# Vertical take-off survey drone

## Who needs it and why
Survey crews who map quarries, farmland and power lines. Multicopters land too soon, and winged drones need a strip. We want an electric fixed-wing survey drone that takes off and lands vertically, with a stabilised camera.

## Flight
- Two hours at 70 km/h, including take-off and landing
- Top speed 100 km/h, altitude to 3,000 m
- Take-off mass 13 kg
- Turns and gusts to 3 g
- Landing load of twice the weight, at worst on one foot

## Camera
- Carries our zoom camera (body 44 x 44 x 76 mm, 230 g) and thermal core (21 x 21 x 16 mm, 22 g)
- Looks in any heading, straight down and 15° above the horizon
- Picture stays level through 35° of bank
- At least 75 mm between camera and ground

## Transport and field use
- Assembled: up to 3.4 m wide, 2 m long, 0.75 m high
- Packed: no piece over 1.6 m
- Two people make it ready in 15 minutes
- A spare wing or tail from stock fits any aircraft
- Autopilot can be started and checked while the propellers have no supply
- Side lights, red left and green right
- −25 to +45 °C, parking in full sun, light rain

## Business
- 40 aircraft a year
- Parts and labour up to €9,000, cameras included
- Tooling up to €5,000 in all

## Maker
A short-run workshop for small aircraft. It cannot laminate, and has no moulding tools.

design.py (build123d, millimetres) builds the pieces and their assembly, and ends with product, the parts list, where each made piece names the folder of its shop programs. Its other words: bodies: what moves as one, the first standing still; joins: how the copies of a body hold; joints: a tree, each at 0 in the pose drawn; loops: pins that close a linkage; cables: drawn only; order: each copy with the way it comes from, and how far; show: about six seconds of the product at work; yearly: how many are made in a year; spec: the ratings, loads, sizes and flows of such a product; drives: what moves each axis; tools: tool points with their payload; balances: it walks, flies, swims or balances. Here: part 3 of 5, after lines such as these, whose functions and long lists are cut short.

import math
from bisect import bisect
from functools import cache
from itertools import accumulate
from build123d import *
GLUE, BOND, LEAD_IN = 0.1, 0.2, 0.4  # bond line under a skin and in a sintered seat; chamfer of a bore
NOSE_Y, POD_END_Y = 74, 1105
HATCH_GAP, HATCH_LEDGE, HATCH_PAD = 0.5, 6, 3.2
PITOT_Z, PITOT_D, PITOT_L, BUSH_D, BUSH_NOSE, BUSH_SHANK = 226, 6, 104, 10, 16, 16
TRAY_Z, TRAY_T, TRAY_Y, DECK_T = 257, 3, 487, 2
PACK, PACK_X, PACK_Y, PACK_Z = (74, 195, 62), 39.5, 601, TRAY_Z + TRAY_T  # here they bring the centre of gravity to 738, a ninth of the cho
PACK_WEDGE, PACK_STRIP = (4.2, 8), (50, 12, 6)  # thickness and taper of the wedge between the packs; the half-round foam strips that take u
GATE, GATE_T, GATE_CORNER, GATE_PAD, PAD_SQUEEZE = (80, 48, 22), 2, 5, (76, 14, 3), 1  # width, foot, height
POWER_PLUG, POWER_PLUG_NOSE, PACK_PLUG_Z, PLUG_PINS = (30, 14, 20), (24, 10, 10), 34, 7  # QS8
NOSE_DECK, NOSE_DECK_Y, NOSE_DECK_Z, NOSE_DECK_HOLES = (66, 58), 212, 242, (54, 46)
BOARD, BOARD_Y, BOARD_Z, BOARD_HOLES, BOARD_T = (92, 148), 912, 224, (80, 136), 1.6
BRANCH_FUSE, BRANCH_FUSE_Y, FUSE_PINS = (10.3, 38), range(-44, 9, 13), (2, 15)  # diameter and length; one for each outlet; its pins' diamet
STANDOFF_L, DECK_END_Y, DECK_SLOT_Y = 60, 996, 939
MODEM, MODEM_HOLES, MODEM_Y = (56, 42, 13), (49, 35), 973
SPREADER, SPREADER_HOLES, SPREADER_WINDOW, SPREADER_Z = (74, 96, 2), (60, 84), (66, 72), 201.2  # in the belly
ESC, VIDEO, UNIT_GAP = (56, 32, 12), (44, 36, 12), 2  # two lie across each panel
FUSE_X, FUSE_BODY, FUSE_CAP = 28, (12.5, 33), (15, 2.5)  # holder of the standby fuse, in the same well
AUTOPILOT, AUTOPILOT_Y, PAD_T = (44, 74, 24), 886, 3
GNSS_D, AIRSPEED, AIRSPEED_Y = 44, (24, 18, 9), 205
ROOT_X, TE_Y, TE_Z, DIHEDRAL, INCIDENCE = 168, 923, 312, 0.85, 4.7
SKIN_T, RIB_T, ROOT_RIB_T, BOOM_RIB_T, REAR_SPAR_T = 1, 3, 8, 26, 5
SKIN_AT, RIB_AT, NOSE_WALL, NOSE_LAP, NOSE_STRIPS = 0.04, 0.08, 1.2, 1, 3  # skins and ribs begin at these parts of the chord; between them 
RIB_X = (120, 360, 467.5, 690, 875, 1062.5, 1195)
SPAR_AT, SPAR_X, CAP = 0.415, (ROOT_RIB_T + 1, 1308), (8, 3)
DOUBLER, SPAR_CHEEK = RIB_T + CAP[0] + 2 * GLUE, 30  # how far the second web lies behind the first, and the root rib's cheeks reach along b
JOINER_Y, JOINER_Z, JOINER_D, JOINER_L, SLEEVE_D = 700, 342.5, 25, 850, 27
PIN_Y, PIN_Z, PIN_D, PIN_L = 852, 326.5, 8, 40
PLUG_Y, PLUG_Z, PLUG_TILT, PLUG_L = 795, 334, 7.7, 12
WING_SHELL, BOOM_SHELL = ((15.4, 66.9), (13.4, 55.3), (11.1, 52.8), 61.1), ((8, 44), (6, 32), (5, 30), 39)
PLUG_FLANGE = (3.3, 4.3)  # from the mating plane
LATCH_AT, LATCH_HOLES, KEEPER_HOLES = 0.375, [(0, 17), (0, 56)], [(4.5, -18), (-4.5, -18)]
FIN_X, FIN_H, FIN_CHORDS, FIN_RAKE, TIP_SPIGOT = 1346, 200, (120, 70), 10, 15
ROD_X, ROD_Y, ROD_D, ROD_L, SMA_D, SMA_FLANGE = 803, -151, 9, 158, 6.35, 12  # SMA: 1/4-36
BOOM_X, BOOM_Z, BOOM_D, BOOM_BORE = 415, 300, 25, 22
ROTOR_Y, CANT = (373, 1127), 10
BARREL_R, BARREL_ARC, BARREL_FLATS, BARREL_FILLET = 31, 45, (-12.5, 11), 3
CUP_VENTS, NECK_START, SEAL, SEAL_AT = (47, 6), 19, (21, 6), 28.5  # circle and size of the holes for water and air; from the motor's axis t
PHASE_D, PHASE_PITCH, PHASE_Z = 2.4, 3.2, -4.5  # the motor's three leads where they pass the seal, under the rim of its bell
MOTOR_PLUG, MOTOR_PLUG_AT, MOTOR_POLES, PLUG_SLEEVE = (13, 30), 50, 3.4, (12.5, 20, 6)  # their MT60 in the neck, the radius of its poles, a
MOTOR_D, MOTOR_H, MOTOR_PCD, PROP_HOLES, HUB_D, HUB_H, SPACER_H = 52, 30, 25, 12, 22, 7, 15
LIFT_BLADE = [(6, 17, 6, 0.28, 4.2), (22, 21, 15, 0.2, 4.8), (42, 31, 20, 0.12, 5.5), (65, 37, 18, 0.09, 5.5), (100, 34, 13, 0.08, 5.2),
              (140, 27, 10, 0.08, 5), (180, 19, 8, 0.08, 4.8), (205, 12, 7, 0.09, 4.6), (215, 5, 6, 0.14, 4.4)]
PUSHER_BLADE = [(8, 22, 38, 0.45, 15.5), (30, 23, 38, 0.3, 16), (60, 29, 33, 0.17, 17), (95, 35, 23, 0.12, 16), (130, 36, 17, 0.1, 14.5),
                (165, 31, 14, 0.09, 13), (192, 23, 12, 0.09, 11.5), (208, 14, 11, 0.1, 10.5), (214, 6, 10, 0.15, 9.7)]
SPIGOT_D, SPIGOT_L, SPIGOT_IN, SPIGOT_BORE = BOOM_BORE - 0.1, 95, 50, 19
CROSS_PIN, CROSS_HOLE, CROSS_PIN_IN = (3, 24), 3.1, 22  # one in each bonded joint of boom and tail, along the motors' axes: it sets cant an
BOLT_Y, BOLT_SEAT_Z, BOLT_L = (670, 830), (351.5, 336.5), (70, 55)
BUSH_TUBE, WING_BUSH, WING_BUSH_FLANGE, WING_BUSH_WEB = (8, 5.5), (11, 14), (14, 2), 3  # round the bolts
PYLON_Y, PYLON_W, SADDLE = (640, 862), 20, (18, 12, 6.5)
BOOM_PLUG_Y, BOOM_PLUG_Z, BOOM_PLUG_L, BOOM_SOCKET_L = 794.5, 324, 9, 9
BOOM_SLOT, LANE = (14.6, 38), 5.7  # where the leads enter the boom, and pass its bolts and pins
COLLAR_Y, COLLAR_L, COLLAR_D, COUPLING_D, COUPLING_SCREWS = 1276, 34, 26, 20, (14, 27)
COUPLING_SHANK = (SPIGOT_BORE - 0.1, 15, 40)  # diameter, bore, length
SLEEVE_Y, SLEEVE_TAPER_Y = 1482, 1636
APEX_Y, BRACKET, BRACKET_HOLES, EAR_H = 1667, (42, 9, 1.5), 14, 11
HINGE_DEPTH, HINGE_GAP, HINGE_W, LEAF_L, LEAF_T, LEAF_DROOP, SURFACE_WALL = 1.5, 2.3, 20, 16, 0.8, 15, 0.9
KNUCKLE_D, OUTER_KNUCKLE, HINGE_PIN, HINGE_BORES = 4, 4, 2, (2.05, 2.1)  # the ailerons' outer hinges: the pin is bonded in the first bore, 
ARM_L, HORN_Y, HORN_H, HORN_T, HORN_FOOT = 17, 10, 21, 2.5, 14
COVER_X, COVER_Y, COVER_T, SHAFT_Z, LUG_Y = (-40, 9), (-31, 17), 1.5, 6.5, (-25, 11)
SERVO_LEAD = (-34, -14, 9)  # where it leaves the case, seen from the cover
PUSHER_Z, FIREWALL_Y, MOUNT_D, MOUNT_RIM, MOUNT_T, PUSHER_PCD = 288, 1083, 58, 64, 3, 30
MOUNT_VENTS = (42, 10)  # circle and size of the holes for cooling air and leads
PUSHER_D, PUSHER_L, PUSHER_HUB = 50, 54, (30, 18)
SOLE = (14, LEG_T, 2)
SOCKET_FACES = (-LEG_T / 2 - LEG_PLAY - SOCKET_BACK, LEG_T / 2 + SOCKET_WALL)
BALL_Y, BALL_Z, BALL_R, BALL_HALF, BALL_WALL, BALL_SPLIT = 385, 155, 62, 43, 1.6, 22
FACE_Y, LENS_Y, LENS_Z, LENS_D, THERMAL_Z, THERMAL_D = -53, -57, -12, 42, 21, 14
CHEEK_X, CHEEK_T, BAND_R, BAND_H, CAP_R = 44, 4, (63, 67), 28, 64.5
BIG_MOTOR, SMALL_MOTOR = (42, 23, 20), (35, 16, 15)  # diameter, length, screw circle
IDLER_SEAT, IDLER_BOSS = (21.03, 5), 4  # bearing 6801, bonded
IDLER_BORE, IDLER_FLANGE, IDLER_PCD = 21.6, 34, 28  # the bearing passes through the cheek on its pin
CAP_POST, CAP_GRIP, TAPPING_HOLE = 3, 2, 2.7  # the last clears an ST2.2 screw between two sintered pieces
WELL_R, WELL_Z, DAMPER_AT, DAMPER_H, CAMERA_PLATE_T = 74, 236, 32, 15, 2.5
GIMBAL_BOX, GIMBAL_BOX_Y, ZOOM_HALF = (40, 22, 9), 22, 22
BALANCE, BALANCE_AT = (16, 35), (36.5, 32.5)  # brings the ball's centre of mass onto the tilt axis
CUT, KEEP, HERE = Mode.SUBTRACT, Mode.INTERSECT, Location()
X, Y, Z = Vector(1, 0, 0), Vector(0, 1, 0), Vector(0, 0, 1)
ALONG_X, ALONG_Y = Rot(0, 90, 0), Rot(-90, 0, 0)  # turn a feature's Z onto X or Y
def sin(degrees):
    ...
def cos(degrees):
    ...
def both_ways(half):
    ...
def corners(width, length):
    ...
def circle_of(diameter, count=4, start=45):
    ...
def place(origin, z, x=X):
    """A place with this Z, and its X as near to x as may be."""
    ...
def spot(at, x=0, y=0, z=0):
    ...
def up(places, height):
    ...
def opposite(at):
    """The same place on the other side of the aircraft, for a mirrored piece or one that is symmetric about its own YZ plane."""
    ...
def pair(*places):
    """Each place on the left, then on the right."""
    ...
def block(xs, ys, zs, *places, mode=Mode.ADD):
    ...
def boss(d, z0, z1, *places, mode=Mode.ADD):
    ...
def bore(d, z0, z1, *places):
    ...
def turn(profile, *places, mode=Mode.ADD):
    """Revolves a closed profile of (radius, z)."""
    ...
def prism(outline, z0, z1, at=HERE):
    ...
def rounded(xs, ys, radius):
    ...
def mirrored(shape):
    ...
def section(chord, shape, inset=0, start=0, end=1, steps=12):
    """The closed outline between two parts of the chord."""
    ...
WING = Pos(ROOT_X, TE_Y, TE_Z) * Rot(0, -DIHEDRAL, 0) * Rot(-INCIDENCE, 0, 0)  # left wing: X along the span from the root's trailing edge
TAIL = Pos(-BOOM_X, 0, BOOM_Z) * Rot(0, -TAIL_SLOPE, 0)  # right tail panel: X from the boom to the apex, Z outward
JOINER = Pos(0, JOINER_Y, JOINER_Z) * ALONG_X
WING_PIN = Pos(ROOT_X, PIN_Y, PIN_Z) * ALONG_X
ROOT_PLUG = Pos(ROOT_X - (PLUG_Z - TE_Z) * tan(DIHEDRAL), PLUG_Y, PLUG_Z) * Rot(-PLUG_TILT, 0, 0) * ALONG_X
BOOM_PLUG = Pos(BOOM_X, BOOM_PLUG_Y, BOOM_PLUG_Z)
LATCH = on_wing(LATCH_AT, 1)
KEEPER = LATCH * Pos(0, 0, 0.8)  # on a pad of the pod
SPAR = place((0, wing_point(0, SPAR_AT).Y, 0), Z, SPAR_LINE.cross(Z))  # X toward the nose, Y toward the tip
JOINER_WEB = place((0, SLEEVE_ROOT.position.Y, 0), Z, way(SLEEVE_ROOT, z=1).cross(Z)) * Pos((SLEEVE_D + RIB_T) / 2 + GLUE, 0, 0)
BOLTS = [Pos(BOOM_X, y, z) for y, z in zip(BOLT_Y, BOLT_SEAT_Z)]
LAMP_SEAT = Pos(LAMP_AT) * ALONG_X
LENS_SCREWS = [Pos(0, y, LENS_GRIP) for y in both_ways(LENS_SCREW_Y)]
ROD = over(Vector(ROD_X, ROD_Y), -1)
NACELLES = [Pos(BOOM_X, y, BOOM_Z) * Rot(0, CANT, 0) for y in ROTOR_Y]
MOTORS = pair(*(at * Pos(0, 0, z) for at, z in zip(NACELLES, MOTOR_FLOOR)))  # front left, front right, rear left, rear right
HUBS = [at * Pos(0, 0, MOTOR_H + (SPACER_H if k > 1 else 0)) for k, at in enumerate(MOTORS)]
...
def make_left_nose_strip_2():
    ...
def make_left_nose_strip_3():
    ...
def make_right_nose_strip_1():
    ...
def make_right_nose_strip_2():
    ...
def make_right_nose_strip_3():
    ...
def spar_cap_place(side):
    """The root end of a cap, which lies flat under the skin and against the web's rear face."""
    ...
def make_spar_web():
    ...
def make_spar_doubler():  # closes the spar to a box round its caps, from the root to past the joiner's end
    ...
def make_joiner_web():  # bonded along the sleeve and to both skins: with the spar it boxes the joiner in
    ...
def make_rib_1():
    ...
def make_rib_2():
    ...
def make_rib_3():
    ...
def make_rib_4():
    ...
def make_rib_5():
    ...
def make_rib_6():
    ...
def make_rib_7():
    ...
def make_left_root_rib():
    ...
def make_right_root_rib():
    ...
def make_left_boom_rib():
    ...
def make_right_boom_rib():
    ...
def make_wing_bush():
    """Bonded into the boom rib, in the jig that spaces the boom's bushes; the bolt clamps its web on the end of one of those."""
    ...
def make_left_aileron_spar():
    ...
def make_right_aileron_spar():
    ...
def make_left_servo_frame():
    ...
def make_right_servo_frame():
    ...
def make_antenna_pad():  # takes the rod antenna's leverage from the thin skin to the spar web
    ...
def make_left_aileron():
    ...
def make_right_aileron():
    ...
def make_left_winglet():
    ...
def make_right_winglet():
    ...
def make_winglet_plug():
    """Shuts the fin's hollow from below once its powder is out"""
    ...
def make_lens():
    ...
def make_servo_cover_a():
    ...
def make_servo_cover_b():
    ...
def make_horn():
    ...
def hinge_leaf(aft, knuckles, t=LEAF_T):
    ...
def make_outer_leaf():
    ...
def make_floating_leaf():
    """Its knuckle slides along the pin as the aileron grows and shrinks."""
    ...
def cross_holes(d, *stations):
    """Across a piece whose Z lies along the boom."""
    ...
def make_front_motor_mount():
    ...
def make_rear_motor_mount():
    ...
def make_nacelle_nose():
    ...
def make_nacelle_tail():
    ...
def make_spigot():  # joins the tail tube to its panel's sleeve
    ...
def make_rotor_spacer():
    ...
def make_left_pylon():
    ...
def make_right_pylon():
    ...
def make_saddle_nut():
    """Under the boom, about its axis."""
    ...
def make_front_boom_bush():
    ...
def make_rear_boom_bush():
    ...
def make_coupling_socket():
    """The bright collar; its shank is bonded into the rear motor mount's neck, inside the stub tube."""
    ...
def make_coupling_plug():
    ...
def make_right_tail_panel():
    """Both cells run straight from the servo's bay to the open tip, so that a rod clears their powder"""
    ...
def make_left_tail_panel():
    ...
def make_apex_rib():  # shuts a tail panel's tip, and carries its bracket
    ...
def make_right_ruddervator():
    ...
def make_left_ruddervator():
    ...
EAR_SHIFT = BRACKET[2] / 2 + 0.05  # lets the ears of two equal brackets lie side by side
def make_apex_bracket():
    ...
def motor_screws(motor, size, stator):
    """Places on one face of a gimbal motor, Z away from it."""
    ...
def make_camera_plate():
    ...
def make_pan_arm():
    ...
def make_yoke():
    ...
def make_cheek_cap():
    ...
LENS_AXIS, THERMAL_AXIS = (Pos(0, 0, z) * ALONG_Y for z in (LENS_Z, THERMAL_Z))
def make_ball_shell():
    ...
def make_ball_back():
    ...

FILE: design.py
def make_balance_weight():
    with BuildPart() as weight:
        boss(BALANCE[0], *both_ways(BALANCE[1] / 2))
    return weight.part


IDLER_L = -IDLER.position.X - BALL_HALF


def make_idler_pin():
    """Its bearing is pressed on at the bench, with the flange on the anvil; the pilot then leads both through the cheek into the ball's seat."""
    shaft, end = 12.01 / 2, IDLER_L + IDLER_SEAT[1]  # bearing 6801, k5
    flange, pilot, pilot_end = IDLER_FLANGE / 2, IDLER_BORE / 2 - BOND, IDLER_BOSS + CHEEK_T
    with BuildPart() as pin:
        turn([(3.5, -2), (flange, -2), (flange, 0), (pilot, 0), (pilot, pilot_end - LEAD_IN), (pilot - LEAD_IN, pilot_end), (7.2, pilot_end),
              (7.2, IDLER_L), (shaft, IDLER_L), (shaft, end - 0.4), (5.6, end), (3.5, end)])
        bore(TAPPING_HOLE, -2, 0, *IDLER_SCREWS)
    return pin.part


# ---------------------------------------------------------------- Bought parts

SOCKET_HEADS = {2: (3.8, 2, 1.5), 2.5: (4.5, 2.5, 2), 3: (5.5, 3, 2.5), 4: (7, 4, 3), 5: (8.5, 5, 4)}  # diameter, height, key
BUTTON_HEADS = {2.5: (4.7, 1.4, 1.5), 3: (5.7, 1.65, 2), 4: (7.6, 2.2, 2.5)}
LOCK_NUTS = {3: (5.5, 2.4, 4), 4: (7, 3.2, 5), 8: (13, 6.8, 9.2)}  # across flats, hexagon's height, height


def hexagon(across, z0, z1, mode=Mode.ADD):
    add(prism([(across / 3 ** 0.5 * cos(a), across / 3 ** 0.5 * sin(a)) for a in range(0, 360, 60)], z0, z1), mode=mode)


def screw(d, length, head, top, key):
    with BuildPart() as part:
        turn([(0, -length), (0.38 * d, -length), (d / 2, 0.12 * d - length), *head, (0, top)])
        hexagon(key, top - 0.35 * d, top, CUT)
    return part.part


def make_cap_screw(d, length):
    across, high, key = SOCKET_HEADS[d]
    return screw(d, length, [(d / 2, 0), (across / 2, 0), (across / 2, 0.9 * high), (0.45 * across, high)], high, key)


def make_button_screw(d, length):
    across, high, key = BUTTON_HEADS[d]
    return screw(d, length, [(d / 2, 0), (across / 2, 0), (across / 2, 0.15 * high), (0.45 * across, 0.4 * high), (0.22 * across, high)], high, key)


def make_countersunk_screw(d, length):
    return screw(d, length, [(d / 2, -0.62 * d), (1.12 * d, 0)], 0, BUTTON_HEADS[d][2])


def make_tapping_screw(d, length):
    with BuildPart() as part:
        turn([(0, -length), (0.1 * d, -length), (d / 2, 0.8 * d - length), (d / 2, 0), (0.95 * d, 0), (0.95 * d, 0.48 * d), (0.63 * d, 0.83 * d), (0, 0.83 * d)])
        block(both_ways(0.45 * d), both_ways(0.1 * d), (0.4 * d, d), HERE, Rot(0, 0, 90), mode=CUT)
    return part.part


def make_lock_nut(d):
    across, body, high = LOCK_NUTS[d]
    with BuildPart() as nut:
        hexagon(across, 0, body)
        turn([(0, body), (0.47 * across, body), (0.4 * across, high), (0, high)])
        bore(d, 0, high)
    return nut.part


def make_link_nut():
    with BuildPart() as nut:
        hexagon(4, 0, 1.6)
        bore(2, 0, 1.6)
    return nut.part


def make_tube(d, inside, z0, z1):
    with BuildPart() as tube:
        boss(d, z0, z1)
        if inside:
            bore(inside, z0, z1)
    return tube.part


def make_pin(d, z0, z1):
    lead = d / 10
    with BuildPart() as pin:
        turn([(0, z0), (d / 2 - lead, z0), (d / 2, z0 + lead), (d / 2, z1 - lead), (d / 2 - lead, z1), (0, z1)])
    return pin.part


def make_case(size, radius=3):
    """A cased unit that stands on z = 0."""
    with BuildPart() as case:
        add(prism(rounded(both_ways(size[0] / 2), both_ways(size[1] / 2), radius), 0, size[2]))
        chamfer(case.edges().group_by(Axis.Z)[-1], min(1, size[2] / 4))
    return case.part


@cache
def make_left_boom_tube():
    """Placed by BOOM, whose -Y is up."""
    with BuildPart() as tube:
        boss(BOOM_D, *BOOM_ENDS)
        bore(BOOM_BORE, *BOOM_ENDS)
        cross_holes(BUSH_TUBE[0] + 2 * GLUE, *BOLT_Y)
        bore(CROSS_HOLE, -BOOM_D, BOOM_D, *(Rot(0, 0, CANT) * Pos(0, 0, y) * UPRIGHT for y in CROSS_PIN_Y[:2]))
        add(prism(rounded(*(both_ways(size / 2) for size in BOOM_SLOT), 2), 0, 20, Pos(0, 0, BOOM_PLUG_Y) * UPRIGHT), mode=CUT)
    return tube.part


def make_right_boom_tube():
    return mirrored(make_left_boom_tube())


def make_pinned_tube(start, end):
    with BuildPart() as tube:
        add(make_tube(BOOM_D, BOOM_BORE, start, end))
        cross_holes(CROSS_HOLE, *(y for y in CROSS_PIN_Y if start < y < end))
    return tube.part


def make_spar_cap():
    with BuildPart() as cap:
        block(both_ways(CAP[0] / 2), (0, SPAR_X[1] - SPAR_X[0]), both_ways(CAP[1] / 2))
    return cap.part


def stator(base, base_t, core, windings, radius, pcd, thread):
    with BuildPart() as part:
        boss(base, 0, base_t)
        boss(14, base_t, core[1])
        boss(26, *core)
        block((12, radius), both_ways(3), windings, *(Rot(0, 0, 30 * k) for k in range(12)))
        bore(6.1, 0, core[1])
        bore(9, 0, 2)
        bore(thread, 0, base_t, *circle_of(pcd))
    return part.part


def make_lift_stator():
    return stator(40, 4.5, (9, 20.5), (7.5, 22), 23, MOTOR_PCD, 3)

def make_lift_bell():
    r = MOTOR_D / 2
    with BuildPart() as bell:
        turn([(0, 0.5), (4, 0.5), (4, 1.9), (3, 1.9), (3, 20.6), (9, 20.6), (9, 24), (r - 2.3, 24), (r - 2.3, 7), (r, 7), (r, 25), (r - 1.5, 26.5), (15, 27),
              (HUB_D / 2, MOTOR_H), (2, MOTOR_H), (2, MOTOR_H + 4), (0, MOTOR_H + 4)])
        bore(8, 23, MOTOR_H, *circle_of(37, 8, 22.5))
        bore(3, 20.6, MOTOR_H, *PROP_SCREWS)
    return bell.part


def make_pusher_stator():
    with BuildPart() as part:
        add(stator(PUSHER_D, 7, (12, 37), (10, 39), 22, PUSHER_PCD, 4))
        bore(9, 0, 7, *(at for at in circle_of(MOUNT_VENTS[0] - 4, start=0) if at.position.Y < 1))  # windows for air; the leads take the lowest place
    return part.part


def make_pusher_bell():
    r, end = PUSHER_D / 2, PUSHER_L + PUSHER_HUB[1] + 15
    with BuildPart() as bell:
        turn([(0, 0.5), (4, 0.5), (4, 1.9), (3, 1.9), (3, 37.1), (8, 37.1), (8, 41), (r - 2.3, 41), (r - 2.3, 8), (r, 8), (r, 43), (r - 2, 45), (14, 47),
              (12, 48), (12, PUSHER_L - 3), (14, PUSHER_L - 2), (14, PUSHER_L), (4, PUSHER_L), (4, end - 0.8), (3.2, end), (0, end)])
        bore(6.5, 40, 47, *circle_of(37, 8, 22.5))
    return bell.part


def propeller(rows, hub, shaft, behind):
    """Turns anticlockwise about Z, and pulls along it; this part of each chord lies behind the blade's axis."""
    sections = []
    for radius, chord, angle, thick, nose in rows:
        edge = (chord * cos(angle) * behind, radius, nose - chord * sin(angle))
        sections.append(place(edge, (sin(angle), 0, cos(angle)), -Y) * section(chord, (thick, 0.03, 0.25), steps=7))
    blade = Solid.make_loft(sections)
    with BuildPart() as prop:
        boss(hub[0], 0, hub[1])
        add([blade, Rot(0, 0, 180) * blade])
        bore(shaft, -1, hub[1] + 1)
    return prop.part


@cache
def make_anticlockwise_rotor():
    with BuildPart() as rotor:
        add(propeller(LIFT_BLADE, (HUB_D, HUB_H), 4.1, 0.66))
        bore(3.2, -1, HUB_H + 1, *PROP_SCREWS)
    return rotor.part


def make_clockwise_rotor():
    return mirrored(make_anticlockwise_rotor())


def make_pusher_propeller():
    return mirrored(propeller(PUSHER_BLADE, PUSHER_HUB, 8.1, 0.55))


def make_motor_plug():
    """Plugged together; both halves are drawn as one round body"""
    return make_pin(MOTOR_PLUG[0], 0, MOTOR_PLUG[1])


def make_plug_sleeve():
    """Drawn free; it keeps the plug from chafing in the neck."""
    inside, outside, length = PLUG_SLEEVE
    with BuildPart() as sleeve:
        boss(outside, *both_ways(length / 2))
        bore(inside, *both_ways(length / 2))
    return sleeve.part


def make_neck_seal():
    """Drawn free: it is slit, and goes on over the three phase leads; the bore squeezes its lip by about a quarter of the rubber's wall, and so closes it on them."""
    body, lip, length, ramp = SPIGOT_BORE / 2 - 0.1, SEAL[0] / 2, SEAL[1], 2.4
    with BuildPart() as seal:
        turn([(0, 0), (body, 0), (lip, ramp), (lip, length - ramp), (body, length), (0, length)], ALONG_Y)
        ways = [Pos(n * PHASE_PITCH, 0, PHASE_Z) * ALONG_Y for n in (-1, 0, 1)]
        bore(PHASE_D + 0.1, 0, length, *ways)
        block(both_ways(0.1), (0, lip), (0, length), *ways, mode=CUT)
    return seal.part


def make_servo_case():
    with BuildPart() as case:
        add(prism(rounded(both_ways(5), (-22, 8), 1), SERVO_LEAD[0], -4))
        block(both_ways(4), (LUG_Y[0] - 3, LUG_Y[1] + 3), (-12, -10))
        bore(2.4, -13, -9, *(Pos(0, y) for y in LUG_Y))
        bore(5.1, -12, -3)
    return case.part


def make_servo_arm():
    with BuildPart() as arm:
        with BuildSketch():
            Circle(3.5)
            Polygon((3.5, 0), (2.5, ARM_L), (-2.5, ARM_L), (-3.5, 0), align=None)
            with Locations((0, ARM_L)):
                Circle(2.5)
                Circle(1, mode=CUT)
        extrude(amount=-2.5)
        boss(5, -11.9, -2)
    return arm.part


def make_link_ball():
    with BuildPart() as ball:
        with Locations((0, 0, 2.5)):
            Sphere(2.45)
        boss(3.4, 0, 5)
        bore(2.1, 0, 5)
    return ball.part


def make_link_eye():
    with BuildPart() as eye:
        boss(7.6, 1, 4)
        boss(4.2, 3, 14, Pos(0, 0, 2.5) * ALONG_Y)
        with Locations((0, 0, 2.5)):
            Sphere(2.5, mode=CUT)
        bore(2, 6, 14, Pos(0, 0, 2.5) * ALONG_Y)
    return eye.part


def make_fixed_leaf():
    with BuildPart() as leaf:
        hinge_leaf(False, [(-HINGE_W / 2, -5), (5, HINGE_W / 2)])
        boss(1.4, -6, 6, ALONG_X)
    return leaf.part


def make_moving_leaf():
    with BuildPart() as leaf:
        hinge_leaf(True, [both_ways(4.9)])
        bore(1.5, -6, 6, ALONG_X)
    return leaf.part


def make_latch():
    """Shut: the lever lies past centre, and the wire loop pulls on the keeper's hook. Base, lever and loop are drawn as one"""
    with BuildPart() as latch:
        add(prism(rounded(both_ways(6), (9, 63), 2), 0, 1))
        block((5, 6), (23, 48), (1, 4.5), HERE, Pos(-11, 0))
        add(prism(rounded(both_ways(6.5), (23, 68), 3), 4.5, 5.5))
        loop = rounded(both_ways(8.5), (-12, 40), 3).cut(rounded(both_ways(6.7), (-10, 38), 1.2)).faces()[0]
        add(prism(loop, 2.1, 3.9))
        bore(3.2, -1, 1, *(Pos(x, y) for x, y in LATCH_HOLES))
        bore(7, 4, 6, Pos(LATCH_HOLES[1]))
    return latch.part


def make_keeper():
    with BuildPart() as keeper:
        add(prism(rounded(both_ways(8.5), (-23, -3), 2), 0, 1))
        block(both_ways(4.5), (-10, -7), (1, 4.6))
        block(both_ways(4.5), (-12, -7), (3.4, 4.6))
        bore(3.2, -1, 1, *(Pos(x, y) for x, y in KEEPER_HOLES))
    return keeper.part


def connector(shell, length, male):
    """Mates at z = 0; its hood ends at z = length."""
    flange, body, shroud = ((both_ways(w / 2), both_ways(l / 2)) for w, l in shell[:3])
    with BuildPart() as half:
        block(*flange, PLUG_FLANGE)
        block(*body, (PLUG_FLANGE[1], length))
        bore(2.4 if male else 3.1, -2, 0, *plug_holes(shell))  # a plug's holes hold its float bushes, which are drawn as part of it
        wall = 0.4 if male else -0.1
        add(prism(rounded(*(both_ways(high + wall) for _, high in shroud), 2 + wall), -2.7, PLUG_FLANGE[0]))
        if male:
            add(prism(rounded(*shroud, 2), -3, PLUG_FLANGE[0]), mode=CUT)
    return half.part


def make_wing_plug():
    return connector(WING_SHELL, PLUG_L, True)


def make_wing_socket():
    return connector(WING_SHELL, PLUG_L, False)


def make_boom_plug():
    return connector(BOOM_SHELL, BOOM_PLUG_L, True)


def make_boom_socket():
    return connector(BOOM_SHELL, BOOM_SOCKET_L, False)


def make_tail_socket():
    with BuildPart() as socket:
        turn([(0, -10), (COUPLING_SHANK[1] / 2 - BOND, -10), (COUPLING_SHANK[1] / 2 - BOND, 2), (4.1, 2), (4.1, -4.2), (0, -4.2)])
    return socket.part


def make_tail_plug():
    with BuildPart() as plug:
        turn([(0, -4), (3.5, -4), (4, -3.5), (4, 4), (6.95, 4), (6.95, 10), (0, 10)])
    return plug.part


def plug_nose(at, play=0, mode=Mode.ADD):
    """The half of a QS8 that goes into the other, below z = 0."""
    block(*(both_ways(size / 2 + play) for size in POWER_PLUG_NOSE[:2]), (-POWER_PLUG_NOSE[2] - (0.5 if mode is CUT else 0), 0), at, mode=mode)


PACK_SOCKET = Pos(0, -PACK[1] / 2, PACK_PLUG_Z) * UPRIGHT


def make_pack():
    front = -PACK[1] / 2
    with BuildPart() as pack:
        block(both_ways(PACK[0] / 2), both_ways(PACK[1] / 2), (0, PACK[2]))
        fillet(pack.edges(), 3)
        plug_nose(PACK_SOCKET, mode=CUT)
        with BuildSketch(Plane.XY.offset(PACK[2] - 14)):  # webbing loop to draw it out by
            with Locations((0, front)):
                SlotOverall(44, 30, rotation=90)
                SlotOverall(41, 27, rotation=90, mode=CUT)
        extrude(amount=10)
    return pack.part


def make_pack_strip():
    length, width, height = PACK_STRIP
    with BuildPart() as strip:
        with BuildSketch(Plane.YZ):
            with BuildLine():
                ThreePointArc((-width / 2, 0), (0, height), (width / 2, 0))
                Line((width / 2, 0), (-width / 2, 0))
            make_face()
        extrude(amount=length / 2, both=True)
    return strip.part


def make_power_plug():
    """Plugged along -Z, its shoulder at z = 0."""
    with BuildPart() as plug:
        add(make_case(POWER_PLUG))
        plug_nose(HERE, 0.02)
    return plug.part


def make_arming_socket():
    with BuildPart() as socket:
        block(*(both_ways(size / 2) for size in POWER_PLUG[:2]), (0, POWER_PLUG[2]))
        plug_nose(Rot(180, 0, 0), mode=CUT)
    return socket.part


def make_fuse_holder():
    """Its cap, below z = 0, turns out with a coin."""
    with BuildPart() as holder:
        boss(FUSE_BODY[0], 0, FUSE_BODY[1])
        boss(FUSE_CAP[0], -FUSE_CAP[1], 0)
        block(both_ways(4), both_ways(0.8), (-FUSE_CAP[1], -1), mode=CUT)
    return holder.part


def make_branch_fuse():
    """Lies across the power board, on the feet of its two caps."""
    (d, length), (pin, reach) = BRANCH_FUSE, FUSE_PINS
    ends = [Pos(x, 0) for x in both_ways(reach)]
    with BuildPart() as fuse:
        boss(d, *both_ways(length / 2), Pos(0, 0, d / 2 + 0.5) * ALONG_X)
        block(both_ways(2), both_ways(3), (0, d / 2), *ends)
        boss(pin, -3, 1, *ends)
    return fuse.part


def make_thumb_screw():
    with BuildPart() as part:  # DIN 464 M5 x 12
        turn([(0, -12), (1.9, -12), (2.5, -11.4), (2.5, 0), (5, 0), (5, 7.5), (9.6, 7.5), (10, 7.9), (10, 11.1), (9.6, 11.5), (0, 11.5)])
    return part.part


def make_sole():
    with BuildPart() as sole:
        block(both_ways(SOLE[0] / 2), both_ways(SOLE[1] / 2), (0, SOLE[2]))
    return sole.part


def make_standoff():
    with BuildPart() as standoff:
        hexagon(5.5, 0, STANDOFF_L)
        boss(3, -6, 0)
        bore(3, STANDOFF_L - 8, STANDOFF_L)
    return standoff.part


def make_autopilot():
    with BuildPart() as pilot:
        add(make_case((*AUTOPILOT[:2], 17)))
        add(Pos(0, 0, 16) * make_case((38, 38, AUTOPILOT[2] - 16)))
    return pilot.part


def make_modem():
    holes = [Pos(x, y) for x, y in corners(*MODEM_HOLES)]
    with BuildPart() as modem:
        add(make_case(MODEM))
        block(both_ways(4), both_ways(4), (3, MODEM[2]), *holes, mode=CUT)
        bore(3.2, 0, 3, *holes)
    return modem.part


def make_gnss():
    with BuildPart() as puck:
        turn([(0, 0), (GNSS_D / 2, 0), (GNSS_D / 2, 9), (GNSS_D / 2 - 4, 13), (0, 13)])
    return puck.part


def make_rangefinder():
    with BuildPart() as lidar:
        block(both_ways(9.5), both_ways(18), (0.3, 20))
        bore(11, 0, 1.5, Pos(0, 8), Pos(0, -8))
    return lidar.part


def make_pitot():
    with BuildPart() as probe:
        turn([(1, 0), (2, 0.8), (PITOT_D / 2, 4), (PITOT_D / 2, PITOT_L), (0, PITOT_L), (0, PITOT_L - 2), (1, PITOT_L - 2)])
    return probe.part


def make_t_antenna():
    with BuildPart() as dipole:
        boss(6, -17, 17, ALONG_X)
        turn([(0, 0), (1.75, 0), (1.75, 60), (2.8, 60), (2.8, 73), (1.5, 75), (0, 75)], ALONG_X, Rot(0, -90, 0))
    return dipole.part


def make_antenna_socket():
    with BuildPart() as socket:
        boss(SMA_FLANGE, -SKIN_T - 6, -SKIN_T - 0.05)
        boss(SMA_D, -SKIN_T - 1, 7)
    return socket.part


def make_rod_antenna():
    r = ROD_D / 2
    with BuildPart() as rod:
        turn([(0, 0.05), (r + 0.5, 0.05), (r + 0.5, 20), (r, 24), (r, ROD_L - 1.5), (r - 1.5, ROD_L), (0, ROD_L)])
        bore(SMA_D, 0, 8)
    return rod.part


def make_light_strip():
    with BuildPart() as strip:
        block(both_ways(3.5), both_ways(22), (0, 1.6))
        block(both_ways(2.5), both_ways(2.5), (1.6, 3.2), *(Pos(0, y) for y in (-13, 0, 13)))
    return strip.part


def make_damper():
    with BuildPart() as bobbin:
        turn([(0, -5), (1.5, -5), (1.5, 0), (6, 0), (6, 2), (4.5, 5), (4.5, DAMPER_H - 5),
              (6, DAMPER_H - 2), (6, DAMPER_H), (1.5, DAMPER_H), (1.5, DAMPER_H - 5), (0, DAMPER_H - 5)])
    return bobbin.part


def make_gimbal_rotor(size):
    r, length = size[0] / 2, size[1]
    with BuildPart() as rotor:
        turn([(3.5, 0), (r, 0), (r, length - 5.4), (r - 2, length - 5.4), (r - 2, 5), (5, 5), (5, length - 1), (3.5, length - 1)])
        bore(2.5, 0, 5, *circle_of(size[2]))
    return rotor.part


def make_gimbal_stator(size):
    r, length = size[0] / 2, size[1]
    with BuildPart() as part:
        turn([(5.05, 5.1), (r - 2.4, 5.1), (r - 2.4, length - 5), (r, length - 5), (r, length), (5.05, length)])
        bore(2.5, length - 5, length, *circle_of(size[2]))
    return part.part


def make_slip_ring():
    with BuildPart() as capsule:
        turn([(0, -14), (3.25, -14), (3.25, 0), (6, 0), (6, 1.5), (0, 1.5)])
        bore(3.1, -14, -4)
    return capsule.part


def make_slip_ring_rotor():
    with BuildPart() as rotor:
        turn([(0, -17), (3.45, -17), (3.45, -14.2), (1.5, -14.2), (1.5, -4.1), (0, -4.1)])
    return rotor.part


def make_zoom_camera():
    with BuildPart() as camera:
        add(prism(rounded(both_ways(ZOOM_HALF), both_ways(ZOOM_HALF), 3), -40, 36, LENS_AXIS))
        boss(LENS_D - 2, LENS_Y + 3.5, -40, LENS_AXIS)
        bore(2.5, -5, 0, *CAMERA_SCREWS)
    return camera.part


def make_thermal_camera():
    with BuildPart() as core:
        block(both_ways(10.5), both_ways(10.5), (FACE_Y + 13, FACE_Y + 29))
        boss(THERMAL_D - 1, FACE_Y + 2, FACE_Y + 13)
    return core.part


# ---------------------------------------------------------------- Assembly

LEFT_WING, RIGHT_WING = pair(WING)
LEFT_TAIL, RIGHT_TAIL = pair(TAIL)
COLLARS, SADDLES = pair(CANTED * Pos(0, 0, COLLAR_Y)), [Pos(BOOM_X, y, BOOM_Z) for y in BOLT_Y]
FRONT_MOTOR_SCREWS, REAR_MOTOR_SCREWS = ([at * hole * Pos(0, 0, BARREL_FLATS[0]) * Rot(180, 0, 0) for at in pair(side) for hole in circle_of(MOTOR_PCD)] for side in NACELLES)
PLAIN_HINGES, OUTER_HINGES = on_surfaces(lambda s: s.hinges[:1] if s is AILERON else s.hinges), pair(WING * AILERON.hinges[1])
COVERS, SERVOS = on_surfaces(lambda s: [s.cover]), on_surfaces(lambda s: [s.servo])
LINK_BALLS, LINK_EYES = on_surfaces(lambda s: s.balls), on_surfaces(lambda s: [s.balls[0], s.balls[1] * Rot(0, 0, 180)])
PUSHRODS = on_surfaces(lambda s: [s.balls[0] * Pos(0, 7, 2.5) * Rot(90, 0, 0)])
NOSE_DECK_TOP, DECK_TOP = NOSE_DECK_Z + DECK_T, DECK_Z + DECK_T
APEX_PINS = [APEX * Rot(angle, 0, 0) * Pos(0, 0, BRACKET[0] / 2 + EAR_SHIFT) for angle in (90, -90)]
GIMBAL_SCREWS = [(PAN_MOTOR, BIG_MOTOR, False), (ROLL_MOTOR, BIG_MOTOR, True), (ROLL_MOTOR, BIG_MOTOR, False),
                 (TILT_MOTOR, SMALL_MOTOR, True), (TILT_MOTOR, SMALL_MOTOR, False)]

if __name__ == "__main__":
    def copies(piece, places):
        return [at * piece for at in places]

    insert = make_tube(4, 3, -6, 0)
    button_m3x6, servo_cover_left, servo_cover_right = make_button_screw(3, 6), make_servo_cover_a(), make_servo_cover_b()
    small_tapping_screw, power_plug, lens, light_strip = make_tapping_screw(2.2, 6.5), make_power_plug(), make_lens(), make_light_strip()

    assembly = Compound(children=[
        HERE * make_pod_centre(),  # Pod centre-1
        HERE * make_pod_nose(),  # Pod nose-1
        HERE * make_front_hatch(),  # Front hatch-1
        HERE * make_rear_hatch(),  # Rear hatch-1
        *copies(make_pin(4, 0, 12), up(DOWELS, -6)),  # Seam dowel
        *copies(make_tube(5, 4, -6, 0), up(HATCH_SEATS, -HATCH_PAD)),  # Hatch insert
        *copies(make_button_screw(4, 8), up(HATCH_SEATS[:3], 0.2)),  # Hatch screw
        HATCH_SEATS[3] * Pos(0, 0, 0.2) * make_countersunk_screw(4, 8),  # Flush hatch screw-1
        *copies(insert, NOSE_POSTS + DAMPERS + PACK_DECK_POSTS),  # Nose insert
        *copies(make_tube(6, 5, -8, 0), GATE_POSTS),  # Gate insert
        *copies(insert, BOARD_POSTS + SPREADER_POSTS),  # Centre insert
        PITOT * make_pitot_bush(),  # Pitot bush-1
        PITOT * Pos(0, 0, -NOSE_Y) * make_pitot(),  # Pitot probe-1
        JOINER * make_tube(SLEEVE_D, JOINER_D + 0.1, *both_ways(ROOT_X - 1)),  # Pod sleeve-1
        JOINER * make_tube(JOINER_D, JOINER_D - 4, *both_ways(JOINER_L / 2)),  # Wing joiner-1
        *copies(make_wing_socket(), pair(ROOT_PLUG * Rot(180, 0, 0))),  # Wing socket
        *copies(make_keeper(), pair(WING * KEEPER)),  # Keeper
        *copies(make_tapping_screw(2.9, 9.5), pair(*(WING * KEEPER * Pos(x, y, 1) for x, y in KEEPER_HOLES))),  # Keeper screw

        Pos(0, PACK_Y, TRAY_Z) * make_battery_tray(),  # Battery tray-1
        *copies(make_pack(), PACKS),  # Battery pack
        *copies(make_pack_strip(), PACK_STRIPS),  # Pack strip
        Pos(0, 0, PACK_Z - DECK_T) * make_pack_deck(),  # Pack deck-1
        *copies(make_countersunk_screw(3, 8), up(PACK_DECK_POSTS, DECK_T)),  # Pack deck screw
        Pos(0, GATE_Y, PACK_Z) * make_pack_gate(),  # Pack gate-1
        Pos(0, GATE_Y, PACK_Z + GATE[2] - GATE_PAD[1] / 2 - 2) * ALONG_Y * make_case(GATE_PAD),  # Gate pad-1
        *copies(make_thumb_screw(), up(GATE_POSTS, DECK_T + GATE_T)),  # Thumb screw
        *copies(power_plug, [at * PACK_SOCKET for at in PACKS]),  # Pack plug
        ARMING * make_arming_socket(),  # Arming socket-1
        ARMING * Rot(180, 0, 0) * power_plug,  # Arming plug-1
        FUSE * make_fuse_holder(),  # Standby fuse-1
        LIDAR * make_rangefinder(),  # Rangefinder-1
        Pos(0, BOARD_Y, BOARD_Z) * make_power_board(),  # Power board-1
        *copies(make_branch_fuse(), BRANCH_FUSES),  # Branch fuse
        *copies(make_standoff(), up(BOARD_POSTS, BOARD_T)),  # Standoff
        Pos(0, BOARD_Y, DECK_Z) * make_avionics_deck(),  # Avionics deck-1
        *copies(button_m3x6, up(BOARD_POSTS, DECK_TOP - BOARD_Z) + up(NOSE_POSTS, DECK_T)),  # Deck screw
        Pos(0, AUTOPILOT_Y, DECK_TOP) * make_case((40, 60, PAD_T)),  # Autopilot pad-1
        Pos(0, AUTOPILOT_Y, DECK_TOP + PAD_T) * make_autopilot(),  # Autopilot-1
        Pos(0, MODEM_Y, DECK_TOP) * make_modem(),  # Modem-1
        *copies(make_cap_screw(3, 10), up(MODEM_SCREWS, DECK_T + 3)),  # Modem screw
        *copies(make_lock_nut(3), [at * Rot(180, 0, 0) for at in MODEM_SCREWS]),  # Modem nut
        *copies(make_heat_spreader(), SPREADERS),  # Heat spreader
        *copies(make_button_screw(3, 8), up(SPREADER_POSTS, SPREADER[2])),  # Spreader screw
        *copies(make_case(ESC), LIFT_ESCS),  # Lift controller
        PUSHER_ESC * make_case(ESC),  # Pusher controller-1
        TRANSMITTER * make_case(VIDEO),  # Video transmitter-1
        Pos(0, NOSE_DECK_Y, NOSE_DECK_Z) * make_nose_deck(),  # Nose deck-1
        Pos(0, NOSE_DECK_Y, NOSE_DECK_TOP) * make_gnss(),  # Satellite receiver-1
        Pos(0, AIRSPEED_Y, NOSE_DECK_Z) * Rot(180, 0, 0) * make_case(AIRSPEED),  # Airspeed sensor-1
        T_ANTENNA * Pos(0, 0, 0.2) * make_antenna_mount(),  # Antenna mount-1
        T_ANTENNA * Pos(0, 0, 19.2) * make_t_antenna(),  # T antenna-1

        PUSHER * make_pusher_mount(),  # Pusher mount-1
        PUSHER * make_pusher_stator(),  # Pusher stator-1
        PUSHER * make_pusher_bell(),  # Pusher bell-1
        *copies(make_cap_screw(4, 8), [PUSHER * at * Pos(0, 0, -MOUNT_T) * Rot(180, 0, 0) for at in circle_of(PUSHER_PCD)]),  # Pusher screw
        PUSHER * Pos(0, 0, PUSHER_L + PUSHER_HUB[1]) * Rot(180, 0, 0) * Rot(0, 0, 90) * make_pusher_propeller(),  # Pusher propeller-1
        PUSHER * Pos(0, 0, PUSHER_L + PUSHER_HUB[1]) * make_tube(24, 8.4, 0, 2),  # Propeller washer-1
        PUSHER * Pos(0, 0, PUSHER_L + PUSHER_HUB[1] + 2) * make_lock_nut(8),  # Propeller nut-1

        LEFT_WING * make_left_upper_skin(),  # Left upper skin-1
        RIGHT_WING * make_right_upper_skin(),  # Right upper skin-1
        LEFT_WING * make_left_lower_skin(),  # Left lower skin-1
        RIGHT_WING * make_right_lower_skin(),  # Right lower skin-1
        LEFT_WING * make_left_nose_strip_1(),  # Left nose strip 1-1
        RIGHT_WING * make_right_nose_strip_1(),  # Right nose strip 1-1
        LEFT_WING * make_left_nose_strip_2(),  # Left nose strip 2-1
        RIGHT_WING * make_right_nose_strip_2(),  # Right nose strip 2-1
        LEFT_WING * make_left_nose_strip_3(),  # Left nose strip 3-1
        RIGHT_WING * make_right_nose_strip_3(),  # Right nose strip 3-1
        *copies(make_spar_web(), pair(WING * SPAR)),  # Spar web
        *copies(make_spar_doubler(), pair(WING * SPAR * Pos(-DOUBLER, 0))),  # Spar doubler
        *copies(make_joiner_web(), pair(WING * JOINER_WEB)),  # Joiner web
        *copies(make_spar_cap(), pair(WING * spar_cap_place(-1), WING * spar_cap_place(1))),  # Spar cap
        *copies(make_rib_1(), pair(WING * Pos(RIB_X[0], 0))),  # Rib 1
        *copies(make_rib_2(), pair(WING * Pos(RIB_X[1], 0))),  # Rib 2
        *copies(make_rib_3(), pair(WING * Pos(RIB_X[2], 0))),  # Rib 3
        *copies(make_rib_4(), pair(WING * Pos(RIB_X[3], 0))),  # Rib 4
        *copies(make_rib_5(), pair(WING * Pos(RIB_X[4], 0))),  # Rib 5
        *copies(make_rib_6(), pair(WING * Pos(RIB_X[5], 0))),  # Rib 6
        *copies(make_rib_7(), pair(WING * Pos(RIB_X[6], 0))),  # Rib 7
        LEFT_WING * make_left_root_rib(),  # Left root rib-1
        RIGHT_WING * make_right_root_rib(),  # Right root rib-1
        LEFT_WING * make_left_boom_rib(),  # Left boom rib-1
        RIGHT_WING * make_right_boom_rib(),  # Right boom rib-1
        LEFT_WING * make_left_aileron_spar(),  # Left aileron spar-1
        RIGHT_WING * make_right_aileron_spar(),  # Right aileron spar-1
        LEFT_WING * make_left_servo_frame(),  # Left servo frame-1
        RIGHT_WING * make_right_servo_frame(),  # Right servo frame-1
        *copies(make_tube(SLEEVE_D, JOINER_D + 0.1, 0, JOINER_L / 2 + 0.5 - ROOT_X), pair(JOINER * Pos(0, 0, ROOT_X))),  # Wing sleeve
        *copies(make_pin(PIN_D, 0, PIN_L), pair(WING_PIN * Pos(0, 0, -PIN_L / 2))),  # Incidence pin
        *copies(make_wing_plug(), pair(ROOT_PLUG)),  # Wing plug
        *copies(small_tapping_screw, pair(*(ROOT_PLUG * at for at in plug_holes(WING_SHELL)))),  # Wing plug screw
        *copies(make_boom_socket(), pair(BOOM_PLUG)),  # Boom socket
        *copies(make_wing_bush(), pair(*BOLTS)),  # Wing bush
        *copies(make_latch(), pair(WING * LATCH)),  # Latch
        *copies(make_tapping_screw(2.9, 9.5), pair(*(WING * LATCH * Pos(x, y, 1) for x, y in LATCH_HOLES))),  # Latch screw
        LEFT_WING * make_left_winglet(),  # Left winglet-1
        RIGHT_WING * make_right_winglet(),  # Right winglet-1
        *copies(make_winglet_plug(), pair(WING * Pos(FIN_X, 0))),  # Winglet plug
        WING * LAMP_SEAT * light_strip,  # Red light-1
        opposite(WING * LAMP_SEAT) * light_strip,  # Green light-1
        WING * LAMP_SEAT * lens,  # Left lens-1
        opposite(WING * LAMP_SEAT) * lens,  # Right lens-1
        *copies(small_tapping_screw, pair(*(WING * LAMP_SEAT * at for at in LENS_SCREWS))),  # Lens screw
        RIGHT_WING * make_antenna_pad(),  # Antenna pad-1
        opposite(WING * ROD) * make_antenna_socket(),  # Antenna socket-1
        opposite(WING * ROD) * make_rod_antenna(),  # Rod antenna-1
        LEFT_WING * make_left_aileron(),  # Left aileron-1
        RIGHT_WING * make_right_aileron(),  # Right aileron-1

        *copies(make_fixed_leaf(), PLAIN_HINGES),  # Fixed leaf
        *copies(make_moving_leaf(), PLAIN_HINGES),  # Moving leaf
        *copies(make_outer_leaf(), OUTER_HINGES),  # Outer leaf
        *copies(make_floating_leaf(), OUTER_HINGES),  # Floating leaf
        *copies(make_pin(HINGE_PIN, 0, HINGE_W), [at * ALONG_X * Pos(0, 0, -HINGE_W / 2) for at in OUTER_HINGES]),  # Hinge pin
        *copies(make_horn(), on_surfaces(lambda s: [s.horn])),  # Horn
        *copies(servo_cover_left, [COVERS[0], COVERS[3]]),  # Servo cover A
        *copies(servo_cover_right, [COVERS[1], COVERS[2]]),  # Servo cover B
        *copies(small_tapping_screw, on_surfaces(lambda s: s.screws)),  # Cover screw
        *copies(make_servo_case(), SERVOS),  # Servo
        *copies(make_servo_arm(), on_surfaces(lambda s: [s.servo * Rot(0, 0, -90)])),  # Servo arm
        *copies(small_tapping_screw, [at * Pos(0, y, -10) for at in SERVOS for y in LUG_Y]),  # Servo screw
        *copies(make_link_ball(), LINK_BALLS),  # Link ball
        *copies(make_link_eye(), LINK_EYES),  # Link eye
        *copies(make_link_nut(), [at * Pos(0, 14, 2.5) * ALONG_Y for at in LINK_EYES]),  # Link nut
        *copies(make_cap_screw(2, 8), up(LINK_BALLS, 5)),  # Link screw
        *copies(make_pin(2, 14 - AILERON.link, 0), PUSHRODS[:2]),  # Aileron pushrod
        *copies(make_pin(2, 14 - RUDDER.link, 0), PUSHRODS[2:]),  # Tail pushrod

        Pos(BOOM_X, 0, BOOM_Z) * make_left_pylon(),  # Left pylon-1
        Pos(-BOOM_X, 0, BOOM_Z) * make_right_pylon(),  # Right pylon-1
        BOOM * make_left_boom_tube(),  # Left boom tube-1
        opposite(BOOM) * make_right_boom_tube(),  # Right boom tube-1
        *copies(make_boom_plug(), pair(BOOM_PLUG * Rot(180, 0, 0))),  # Boom plug
        *copies(small_tapping_screw, pair(*(BOOM_PLUG * Rot(180, 0, 0) * at for at in plug_holes(BOOM_SHELL)))),  # Boom plug screw
        *copies(make_saddle_nut(), pair(*SADDLES)),  # Saddle nut
        *copies(make_front_boom_bush(), up(pair(SADDLES[0]), -BOOM_D / 2)),  # Front boom bush

        *copies(make_rear_boom_bush(), up(pair(SADDLES[1]), -BOOM_D / 2)),  # Rear boom bush
        *copies(make_cap_screw(5, BOLT_L[0]), pair(BOLTS[0])),  # Front boom bolt
        *copies(make_cap_screw(5, BOLT_L[1]), pair(BOLTS[1])),  # Rear boom bolt
        *copies(make_front_motor_mount(), pair(NACELLES[0] * ALONG_Y)),  # Front motor mount
        *copies(make_rear_motor_mount(), pair(NACELLES[1] * ALONG_Y)),  # Rear motor mount
        *copies(make_nacelle_nose(), pair(NACELLES[0])),  # Nacelle nose
        *copies(make_nacelle_tail(), pair(*NECKS, NACELLES[1])),  # Nacelle tail
        *copies(make_motor_plug(), pair(*MOTOR_PLUGS)),  # Motor plug
        *copies(make_plug_sleeve(), pair(*up(MOTOR_PLUGS, MOTOR_PLUG[1] / 2))),  # Plug sleeve
        *copies(make_neck_seal(), pair(*(at * Pos(0, SEAL_AT) for at in NECKS))),  # Neck seal
        *copies(make_pin(CROSS_PIN[0], 0, CROSS_PIN[1]), pair(*(CANTED * Pos(0, CROSS_PIN[1] / 2, y) * UPRIGHT for y in CROSS_PIN_Y))),  # Cross pin
        *copies(make_lift_stator(), MOTORS),  # Lift stator
        *copies(make_lift_bell(), MOTORS),  # Lift bell
        *copies(make_button_screw(3, 10), FRONT_MOTOR_SCREWS),  # Front motor screw
        *copies(make_cap_screw(3, 12), REAR_MOTOR_SCREWS),  # Rear motor screw
        *copies(make_rotor_spacer(), up(MOTORS[2:], MOTOR_H)),  # Rotor spacer
        *copies(make_pin(4, 0, 14), up(HUBS[2:], -9)),  # Rotor pilot
        *copies(make_clockwise_rotor(), [HUBS[0], HUBS[3]]),  # Clockwise rotor
        *copies(make_anticlockwise_rotor(), [HUBS[1], HUBS[2]]),  # Anticlockwise rotor
        *copies(make_button_screw(3, 14), [at * hole for at in up(HUBS[:2], HUB_H) for hole in PROP_SCREWS]),  # Front rotor screw
        *copies(make_button_screw(3, 30), [at * hole for at in up(HUBS[2:], HUB_H) for hole in PROP_SCREWS]),  # Rear rotor screw
        *copies(make_pinned_tube(STUB_Y, COLLAR_Y), pair(CANTED)),  # Stub tube
        *copies(make_coupling_socket(), COLLARS),  # Coupling socket
        *copies(make_tail_socket(), COLLARS),  # Tail socket
        *copies(make_coupling_plug(), COLLARS),  # Coupling plug
        *copies(make_tail_plug(), COLLARS),  # Tail plug
        *copies(make_countersunk_screw(3, 6), [at * hole for at in COLLARS for hole in up(COUPLING_HOLES, COLLAR_D / 2)]),  # Coupling screw
        *copies(make_pinned_tube(TAIL_BOOM_Y, SLEEVE_Y), pair(CANTED)),  # Tail tube
        *copies(make_spigot(), pair(CANTED * Pos(0, 0, SPIGOT_Y))),  # Spigot

        LEFT_TAIL * make_left_tail_panel(),  # Left tail panel-1
        RIGHT_TAIL * make_right_tail_panel(),  # Right tail panel-1
        LEFT_TAIL * make_left_ruddervator(),  # Left ruddervator-1
        RIGHT_TAIL * make_right_ruddervator(),  # Right ruddervator-1
        *copies(make_apex_rib(), pair(TAIL * BRACKET_SEAT)),  # Apex rib
        *copies(make_apex_bracket(), BRACKETS),  # Apex bracket
        *copies(insert, [at * hole for at in BRACKETS for hole in BRACKET_SCREWS]),  # Apex insert
        *copies(button_m3x6, [at * hole for at in up(BRACKETS, BRACKET[2]) for hole in BRACKET_SCREWS]),  # Bracket screw
        *copies(make_button_screw(3, 8), APEX_PINS),  # Apex screw
        *copies(make_lock_nut(3), [at * Pos(0, 0, -2 * EAR_SHIFT - BRACKET[2]) * Rot(180, 0, 0) for at in APEX_PINS]),  # Apex nut

        *copies(make_damper(), DAMPERS),  # Damper
        Pos(0, BALL_Y, WELL_Z + DAMPER_H) * make_camera_plate(),  # Camera plate-1
        *copies(button_m3x6, up(DAMPERS, DAMPER_H + CAMERA_PLATE_T)),  # Damper screw
        *copies(make_button_screw(2.5, 6), [BALL * at for at in up(motor_screws(PAN_MOTOR, BIG_MOTOR, True), CAMERA_PLATE_T)]),  # Pan screw
        *copies(make_button_screw(2.5, 8), [BALL * at for face in GIMBAL_SCREWS for at in up(motor_screws(*face), 4)]),  # Gimbal screw
        BALL * PAN_MOTOR * make_gimbal_stator(BIG_MOTOR),  # Pan stator-1
        BALL * PAN_MOTOR * make_gimbal_rotor(BIG_MOTOR),  # Pan rotor-1
        SLIP_RING * make_slip_ring(),  # Slip ring-1
        SLIP_RING * make_slip_ring_rotor(),  # Slip ring rotor-1
        BALL * make_pan_arm(),  # Pan arm-1
        BALL * ROLL_MOTOR * make_gimbal_stator(BIG_MOTOR),  # Roll stator-1
        BALL * ROLL_MOTOR * make_gimbal_rotor(BIG_MOTOR),  # Roll rotor-1
        BALL * make_yoke(),  # Yoke-1
        *copies(make_cheek_cap(), [BALL * at for at in CHEEKS]),  # Cheek cap
        *copies(small_tapping_screw, [BALL * at * hole for at in CHEEKS for hole in up(CAP_SCREWS, CAP_GRIP)]),  # Cheek screw
        BALL * TILT_MOTOR * make_gimbal_stator(SMALL_MOTOR),  # Tilt stator-1
        BALL * TILT_MOTOR * make_gimbal_rotor(SMALL_MOTOR),  # Tilt rotor-1
        BALL * IDLER * make_idler_pin(),  # Idler pin-1
        *copies(make_tapping_screw(2.2, 9.5), [BALL * IDLER * at * Pos(0, 0, -2) * Rot(180, 0, 0) for at in IDLER_SCREWS]),  # Idler screw
        BALL * IDLER * Pos(0, 0, IDLER_L) * make_tube(14.9, 12, 0, 5),  # Idler inner ring-1
        BALL * IDLER * Pos(0, 0, IDLER_L) * make_tube(21, 15, 0, 5),  # Idler outer ring-1
        BALL * make_ball_shell(),  # Ball shell-1
        BALL * make_ball_back(),  # Ball back-1
        BALL * BALANCE_SEAT * make_balance_weight(),  # Balance weight-1
        *copies(make_tapping_screw(2.2, 9.5), [BALL * at for at in up(BACK_SCREWS, 2)]),  # Ball screw
        BALL * make_zoom_camera(),  # Zoom camera-1
        BALL * Pos(0, GIMBAL_BOX_Y, LENS_Z + ZOOM_HALF) * make_case(GIMBAL_BOX),  # Gimbal controller-1
        *copies(make_button_screw(2.5, 8), [BALL * at for at in up(CAMERA_SCREWS, 4)]),  # Camera screw
        BALL * THERMAL_AXIS * make_thermal_camera(),  # Thermal camera-1
        BALL * LENS_AXIS * make_tube(LENS_D + 2, 0, LENS_Y + 0.5, LENS_Y + 2.5),  # Camera window-1
        BALL * THERMAL_AXIS * make_tube(THERMAL_D + 2, 0, FACE_Y, FACE_Y + 1.5),  # Thermal window-1

        *copies(make_leg_socket(), LEGS),  # Leg socket
        *copies(make_front_leg(), [at * Rot(90, 0, 0) for at in FRONT_LEGS]),  # Front leg
        REAR_LEG * Rot(90, 0, 0) * make_rear_leg(),  # Rear leg-1
        *copies(make_sole(), SOLES),  # Sole
        *copies(make_countersunk_screw(4, 20), [at * hole for at in LEGS for hole in LEG_HOLES]),  # Leg screw
        *copies(make_lock_nut(4), [at * hole * Pos(0, 0, SOCKET_FACES[0] - SOCKET_FACES[1]) * Rot(180, 0, 0) for at in LEGS for hole in LEG_HOLES]),  # Leg nut
    ])


# ---------------------------------------------------------------- Pieces

def xyz(v):
    return [round(c, 4) for c in Vector(v)]


def named(piece, *numbers):
    return [f"{piece}-{n}" for n in numbers]


def run_of(piece, count, k=0):
    """The k-th run of count copies."""
    return named(piece, *range(count * k + 1, count * (k + 1) + 1))


def made(material, finish, *names, **more):
    return {name: {"folder": name.lower().replace(" ", "_"), "material": material, "finish": finish, **more} for name in names}


def standard(size, *names, **more):
    return {name: {"bought": size, **more} for name in names}


def unit(what, material, finish, grams, **more):
    return {"bought": what, "material": material, "finish": finish, "grams": grams, **more}


def carbon(what, area, length):
    return unit(f"carbon fibre {what} x {length:g}", "carbon fibre", "black plastic", round(area * length * 0.00155))


def carbon_tube(d, inside, length):
    return carbon(f"tube {d:g} x {inside:g}", math.pi / 4 * (d * d - inside * inside), length)


def threads(d, z0, z1, *places, male=False):
    pitch = {2: 0.4, 2.5: 0.45, 3: 0.5, 4: 0.7, 5: 0.8, SMA_D: 0.706, 8: 1.25}[d]
    return [{"male": male, "d": d, "pitch": pitch, "from": xyz(spot(at, z=z0)), "to": xyz(spot(at, z=z1))} for at in places or [HERE]]


def both(name):
    return f"Left {name}", f"Right {name}"


def gimbal_motor(axis, what, size, grams):
    holes, length = circle_of(size[2]), size[1]
    return {f"{axis} stator": unit(what, "aluminium", BLACK, 0.55 * grams, threads=threads(2.5, length, length - 5, *holes)),
            f"{axis} rotor": unit(what, "aluminium", BLACK, 0.45 * grams, threads=threads(2.5, 0, 5, *holes))}


RED, BLACK, WHITE, GREY = "#e3120f paint", "black paint", "white plastic", "#c9c9c9 plastic"
ALLOY, SHEET_ALLOY, SPRING_ALLOY, BRASS = "aluminium 6061-T6", "aluminium 5052-H32", "aluminium 7075-T6", "brass C360"
LIFT_MOTOR, PUSHER_MOTOR = "brushless outrunner motor 4612, 250 rpm/V, 12 cells, 52 V 36 A", "brushless outrunner motor 4125, 200 rpm/V, 12 cells, 52 V 32 A"
CONTROLLER = "brushless controller with its link capacitors, 12 cells, 52 V 60 A"
SERVO, BALL_LINK, HINGE = "wing servo 10 mm, 7.4 V 1.5 A, 1 N m, with arm", "ball link M2", "pinned nylon hinge 20 x 32"
GIMBAL_MOTOR, SLIP_RING_UNIT = "hollow-shaft gimbal motor {}, 12 V 1 A, with encoder and CAN driver", "capsule slip ring 6.5, 12 ways, 1 A"

PIECES = {
    **made("PA12", RED, "Pod centre", "Pod nose", "Front hatch", "Rear hatch", *both("winglet"), *both("aileron"),
           *both("tail panel"), *both("ruddervator"), *both("pylon"), "Winglet plug", "Apex rib"),
    **made("PA12", BLACK, "Nacelle nose", "Nacelle tail", "Yoke", "Cheek cap", "Ball shell", "Ball back"),
    **made("PA12", WHITE, "Antenna mount", "Outer leaf", "Floating leaf"),
    **made("PA12", "black plastic", *both("root rib"), *both("boom rib"), *both("servo frame"), "Antenna pad"),
    **made("PA12", RED, *both("aileron spar")),
    **made("PA12", GREY, "Servo cover A", "Servo cover B"),
    **made("resin", "#f6e4e0 plastic", "Left lens", folder="lens"),
    **made("resin", "#b8ff60 plastic", "Right lens", folder="lens"),
    **made("plywood", RED, *both("upper skin"), *both("lower skin")),
    **made("PA12", RED, *(name for k in range(NOSE_STRIPS) for name in both(f"nose strip {k + 1}"))),
    **made("plywood", "plywood", "Spar web", "Spar doubler", "Joiner web", "Battery tray", *(f"Rib {k + 1}" for k in range(len(RIB_X)))),
    **made(SPRING_ALLOY, BLACK, "Front leg", "Rear leg"),
    **made("phenolic laminate", "brown plastic", "Nose deck", "Pack deck", "Avionics deck"),
    **made(SHEET_ALLOY, RED, "Heat spreader"),
    **made(SHEET_ALLOY, "aluminium", "Pack gate", "Camera plate", "Apex bracket"),
    **made(BRASS, "brass", "Balance weight"),
    **made(SHEET_ALLOY, "aluminium", "Horn", threads=threads(2, *both_ways(HORN_T / 2), ALONG_X)),
    **made(ALLOY, "aluminium", "Pitot bush", "Pusher mount", "Spigot", "Coupling socket", "Idler pin", "Leg socket", "Front boom bush", "Rear boom bush", "Wing bush"),
    **made(ALLOY, "black anodised aluminium", "Rotor spacer", "Pan arm", "Front motor mount", "Rear motor mount"),
    **made(ALLOY, "aluminium", "Coupling plug", threads=threads(3, COUPLING_D / 2, 7, *COUPLING_HOLES)),
    **made(ALLOY, "aluminium", "Saddle nut", threads=threads(5, -BOOM_D / 2, -BOOM_D / 2 - SADDLE[2])),
    **made("FR4", "green plastic", "Power board"),

    **standard("ISO2338 4x12", "Seam dowel"),
    **standard("ISO2338 4x14", "Rotor pilot"),
    **standard(f"ISO2338 {HINGE_PIN}x{HINGE_W}", "Hinge pin", finish="stainless steel"),
    **standard("ISO2338 {}x{}".format(*CROSS_PIN), "Cross pin", finish="blackened steel"),
    **standard(f"ISO2338 {PIN_D}x{PIN_L}", "Incidence pin"),
    **standard("INSERT M3x6", "Nose insert", "Centre insert", "Apex insert"),
    **standard("INSERT M4x6", "Hatch insert"),
    **standard("INSERT M5x8", "Gate insert"),
    **standard("ISO7380 M2.5x6", "Pan screw"),
    **standard("ISO7380 M2.5x8", "Gimbal screw", "Camera screw", finish="blackened steel"),
    **standard("ISO7380 M3x6", "Deck screw", "Bracket screw", "Damper screw"),
    **standard("ISO7380 M3x8", "Apex screw"),
    **standard("ISO7380 M3x10", "Front motor screw"),
    **standard("ISO7380 M3x14", "Front rotor screw"),
    **standard("ISO7380 M3x30", "Rear rotor screw"),
    **standard("ISO7380 M4x8", "Hatch screw"),
    **standard("ISO10642 M3x6", "Coupling screw"),
    **standard("ISO10642 M3x8", "Pack deck screw"),
    **standard("ISO7380 M3x8", "Spreader screw", finish=RED),
    **standard("ISO10642 M4x8", "Flush hatch screw", finish=RED),
    **standard("ISO10642 M4x20", "Leg screw"),
    **standard("ISO4762 M2x8", "Link screw"),
    **standard("ISO4762 M3x10", "Modem screw"),
    **standard("ISO4762 M3x12", "Rear motor screw"),
    **standard("ISO4762 M4x8", "Pusher screw"),
    **standard(f"ISO4762 M5x{BOLT_L[0]}", "Front boom bolt", finish="blackened steel"),
    **standard(f"ISO4762 M5x{BOLT_L[1]}", "Rear boom bolt", finish="blackened steel"),
    **standard("TAPPING 2.2x6.5", "Cover screw", "Servo screw", "Wing plug screw", "Boom plug screw"),
    **standard("TAPPING 2.2x6.5", "Cheek screw", "Lens screw", finish="blackened steel"),
    **standard("TAPPING 2.2x9.5", "Ball screw", "Idler screw", finish="blackened steel"),
    **standard("TAPPING 2.9x9.5", "Keeper screw", "Latch screw"),
    **standard("ISO4032 M2", "Link nut"),
    **standard("ISO10511 M3", "Modem nut", "Apex nut"),
    **standard("ISO10511 M4", "Leg nut"),
    **standard("ISO7040 M8", "Propeller nut"),
    **standard(f"ROD M2x{AILERON.link - 14}", "Aileron pushrod"),
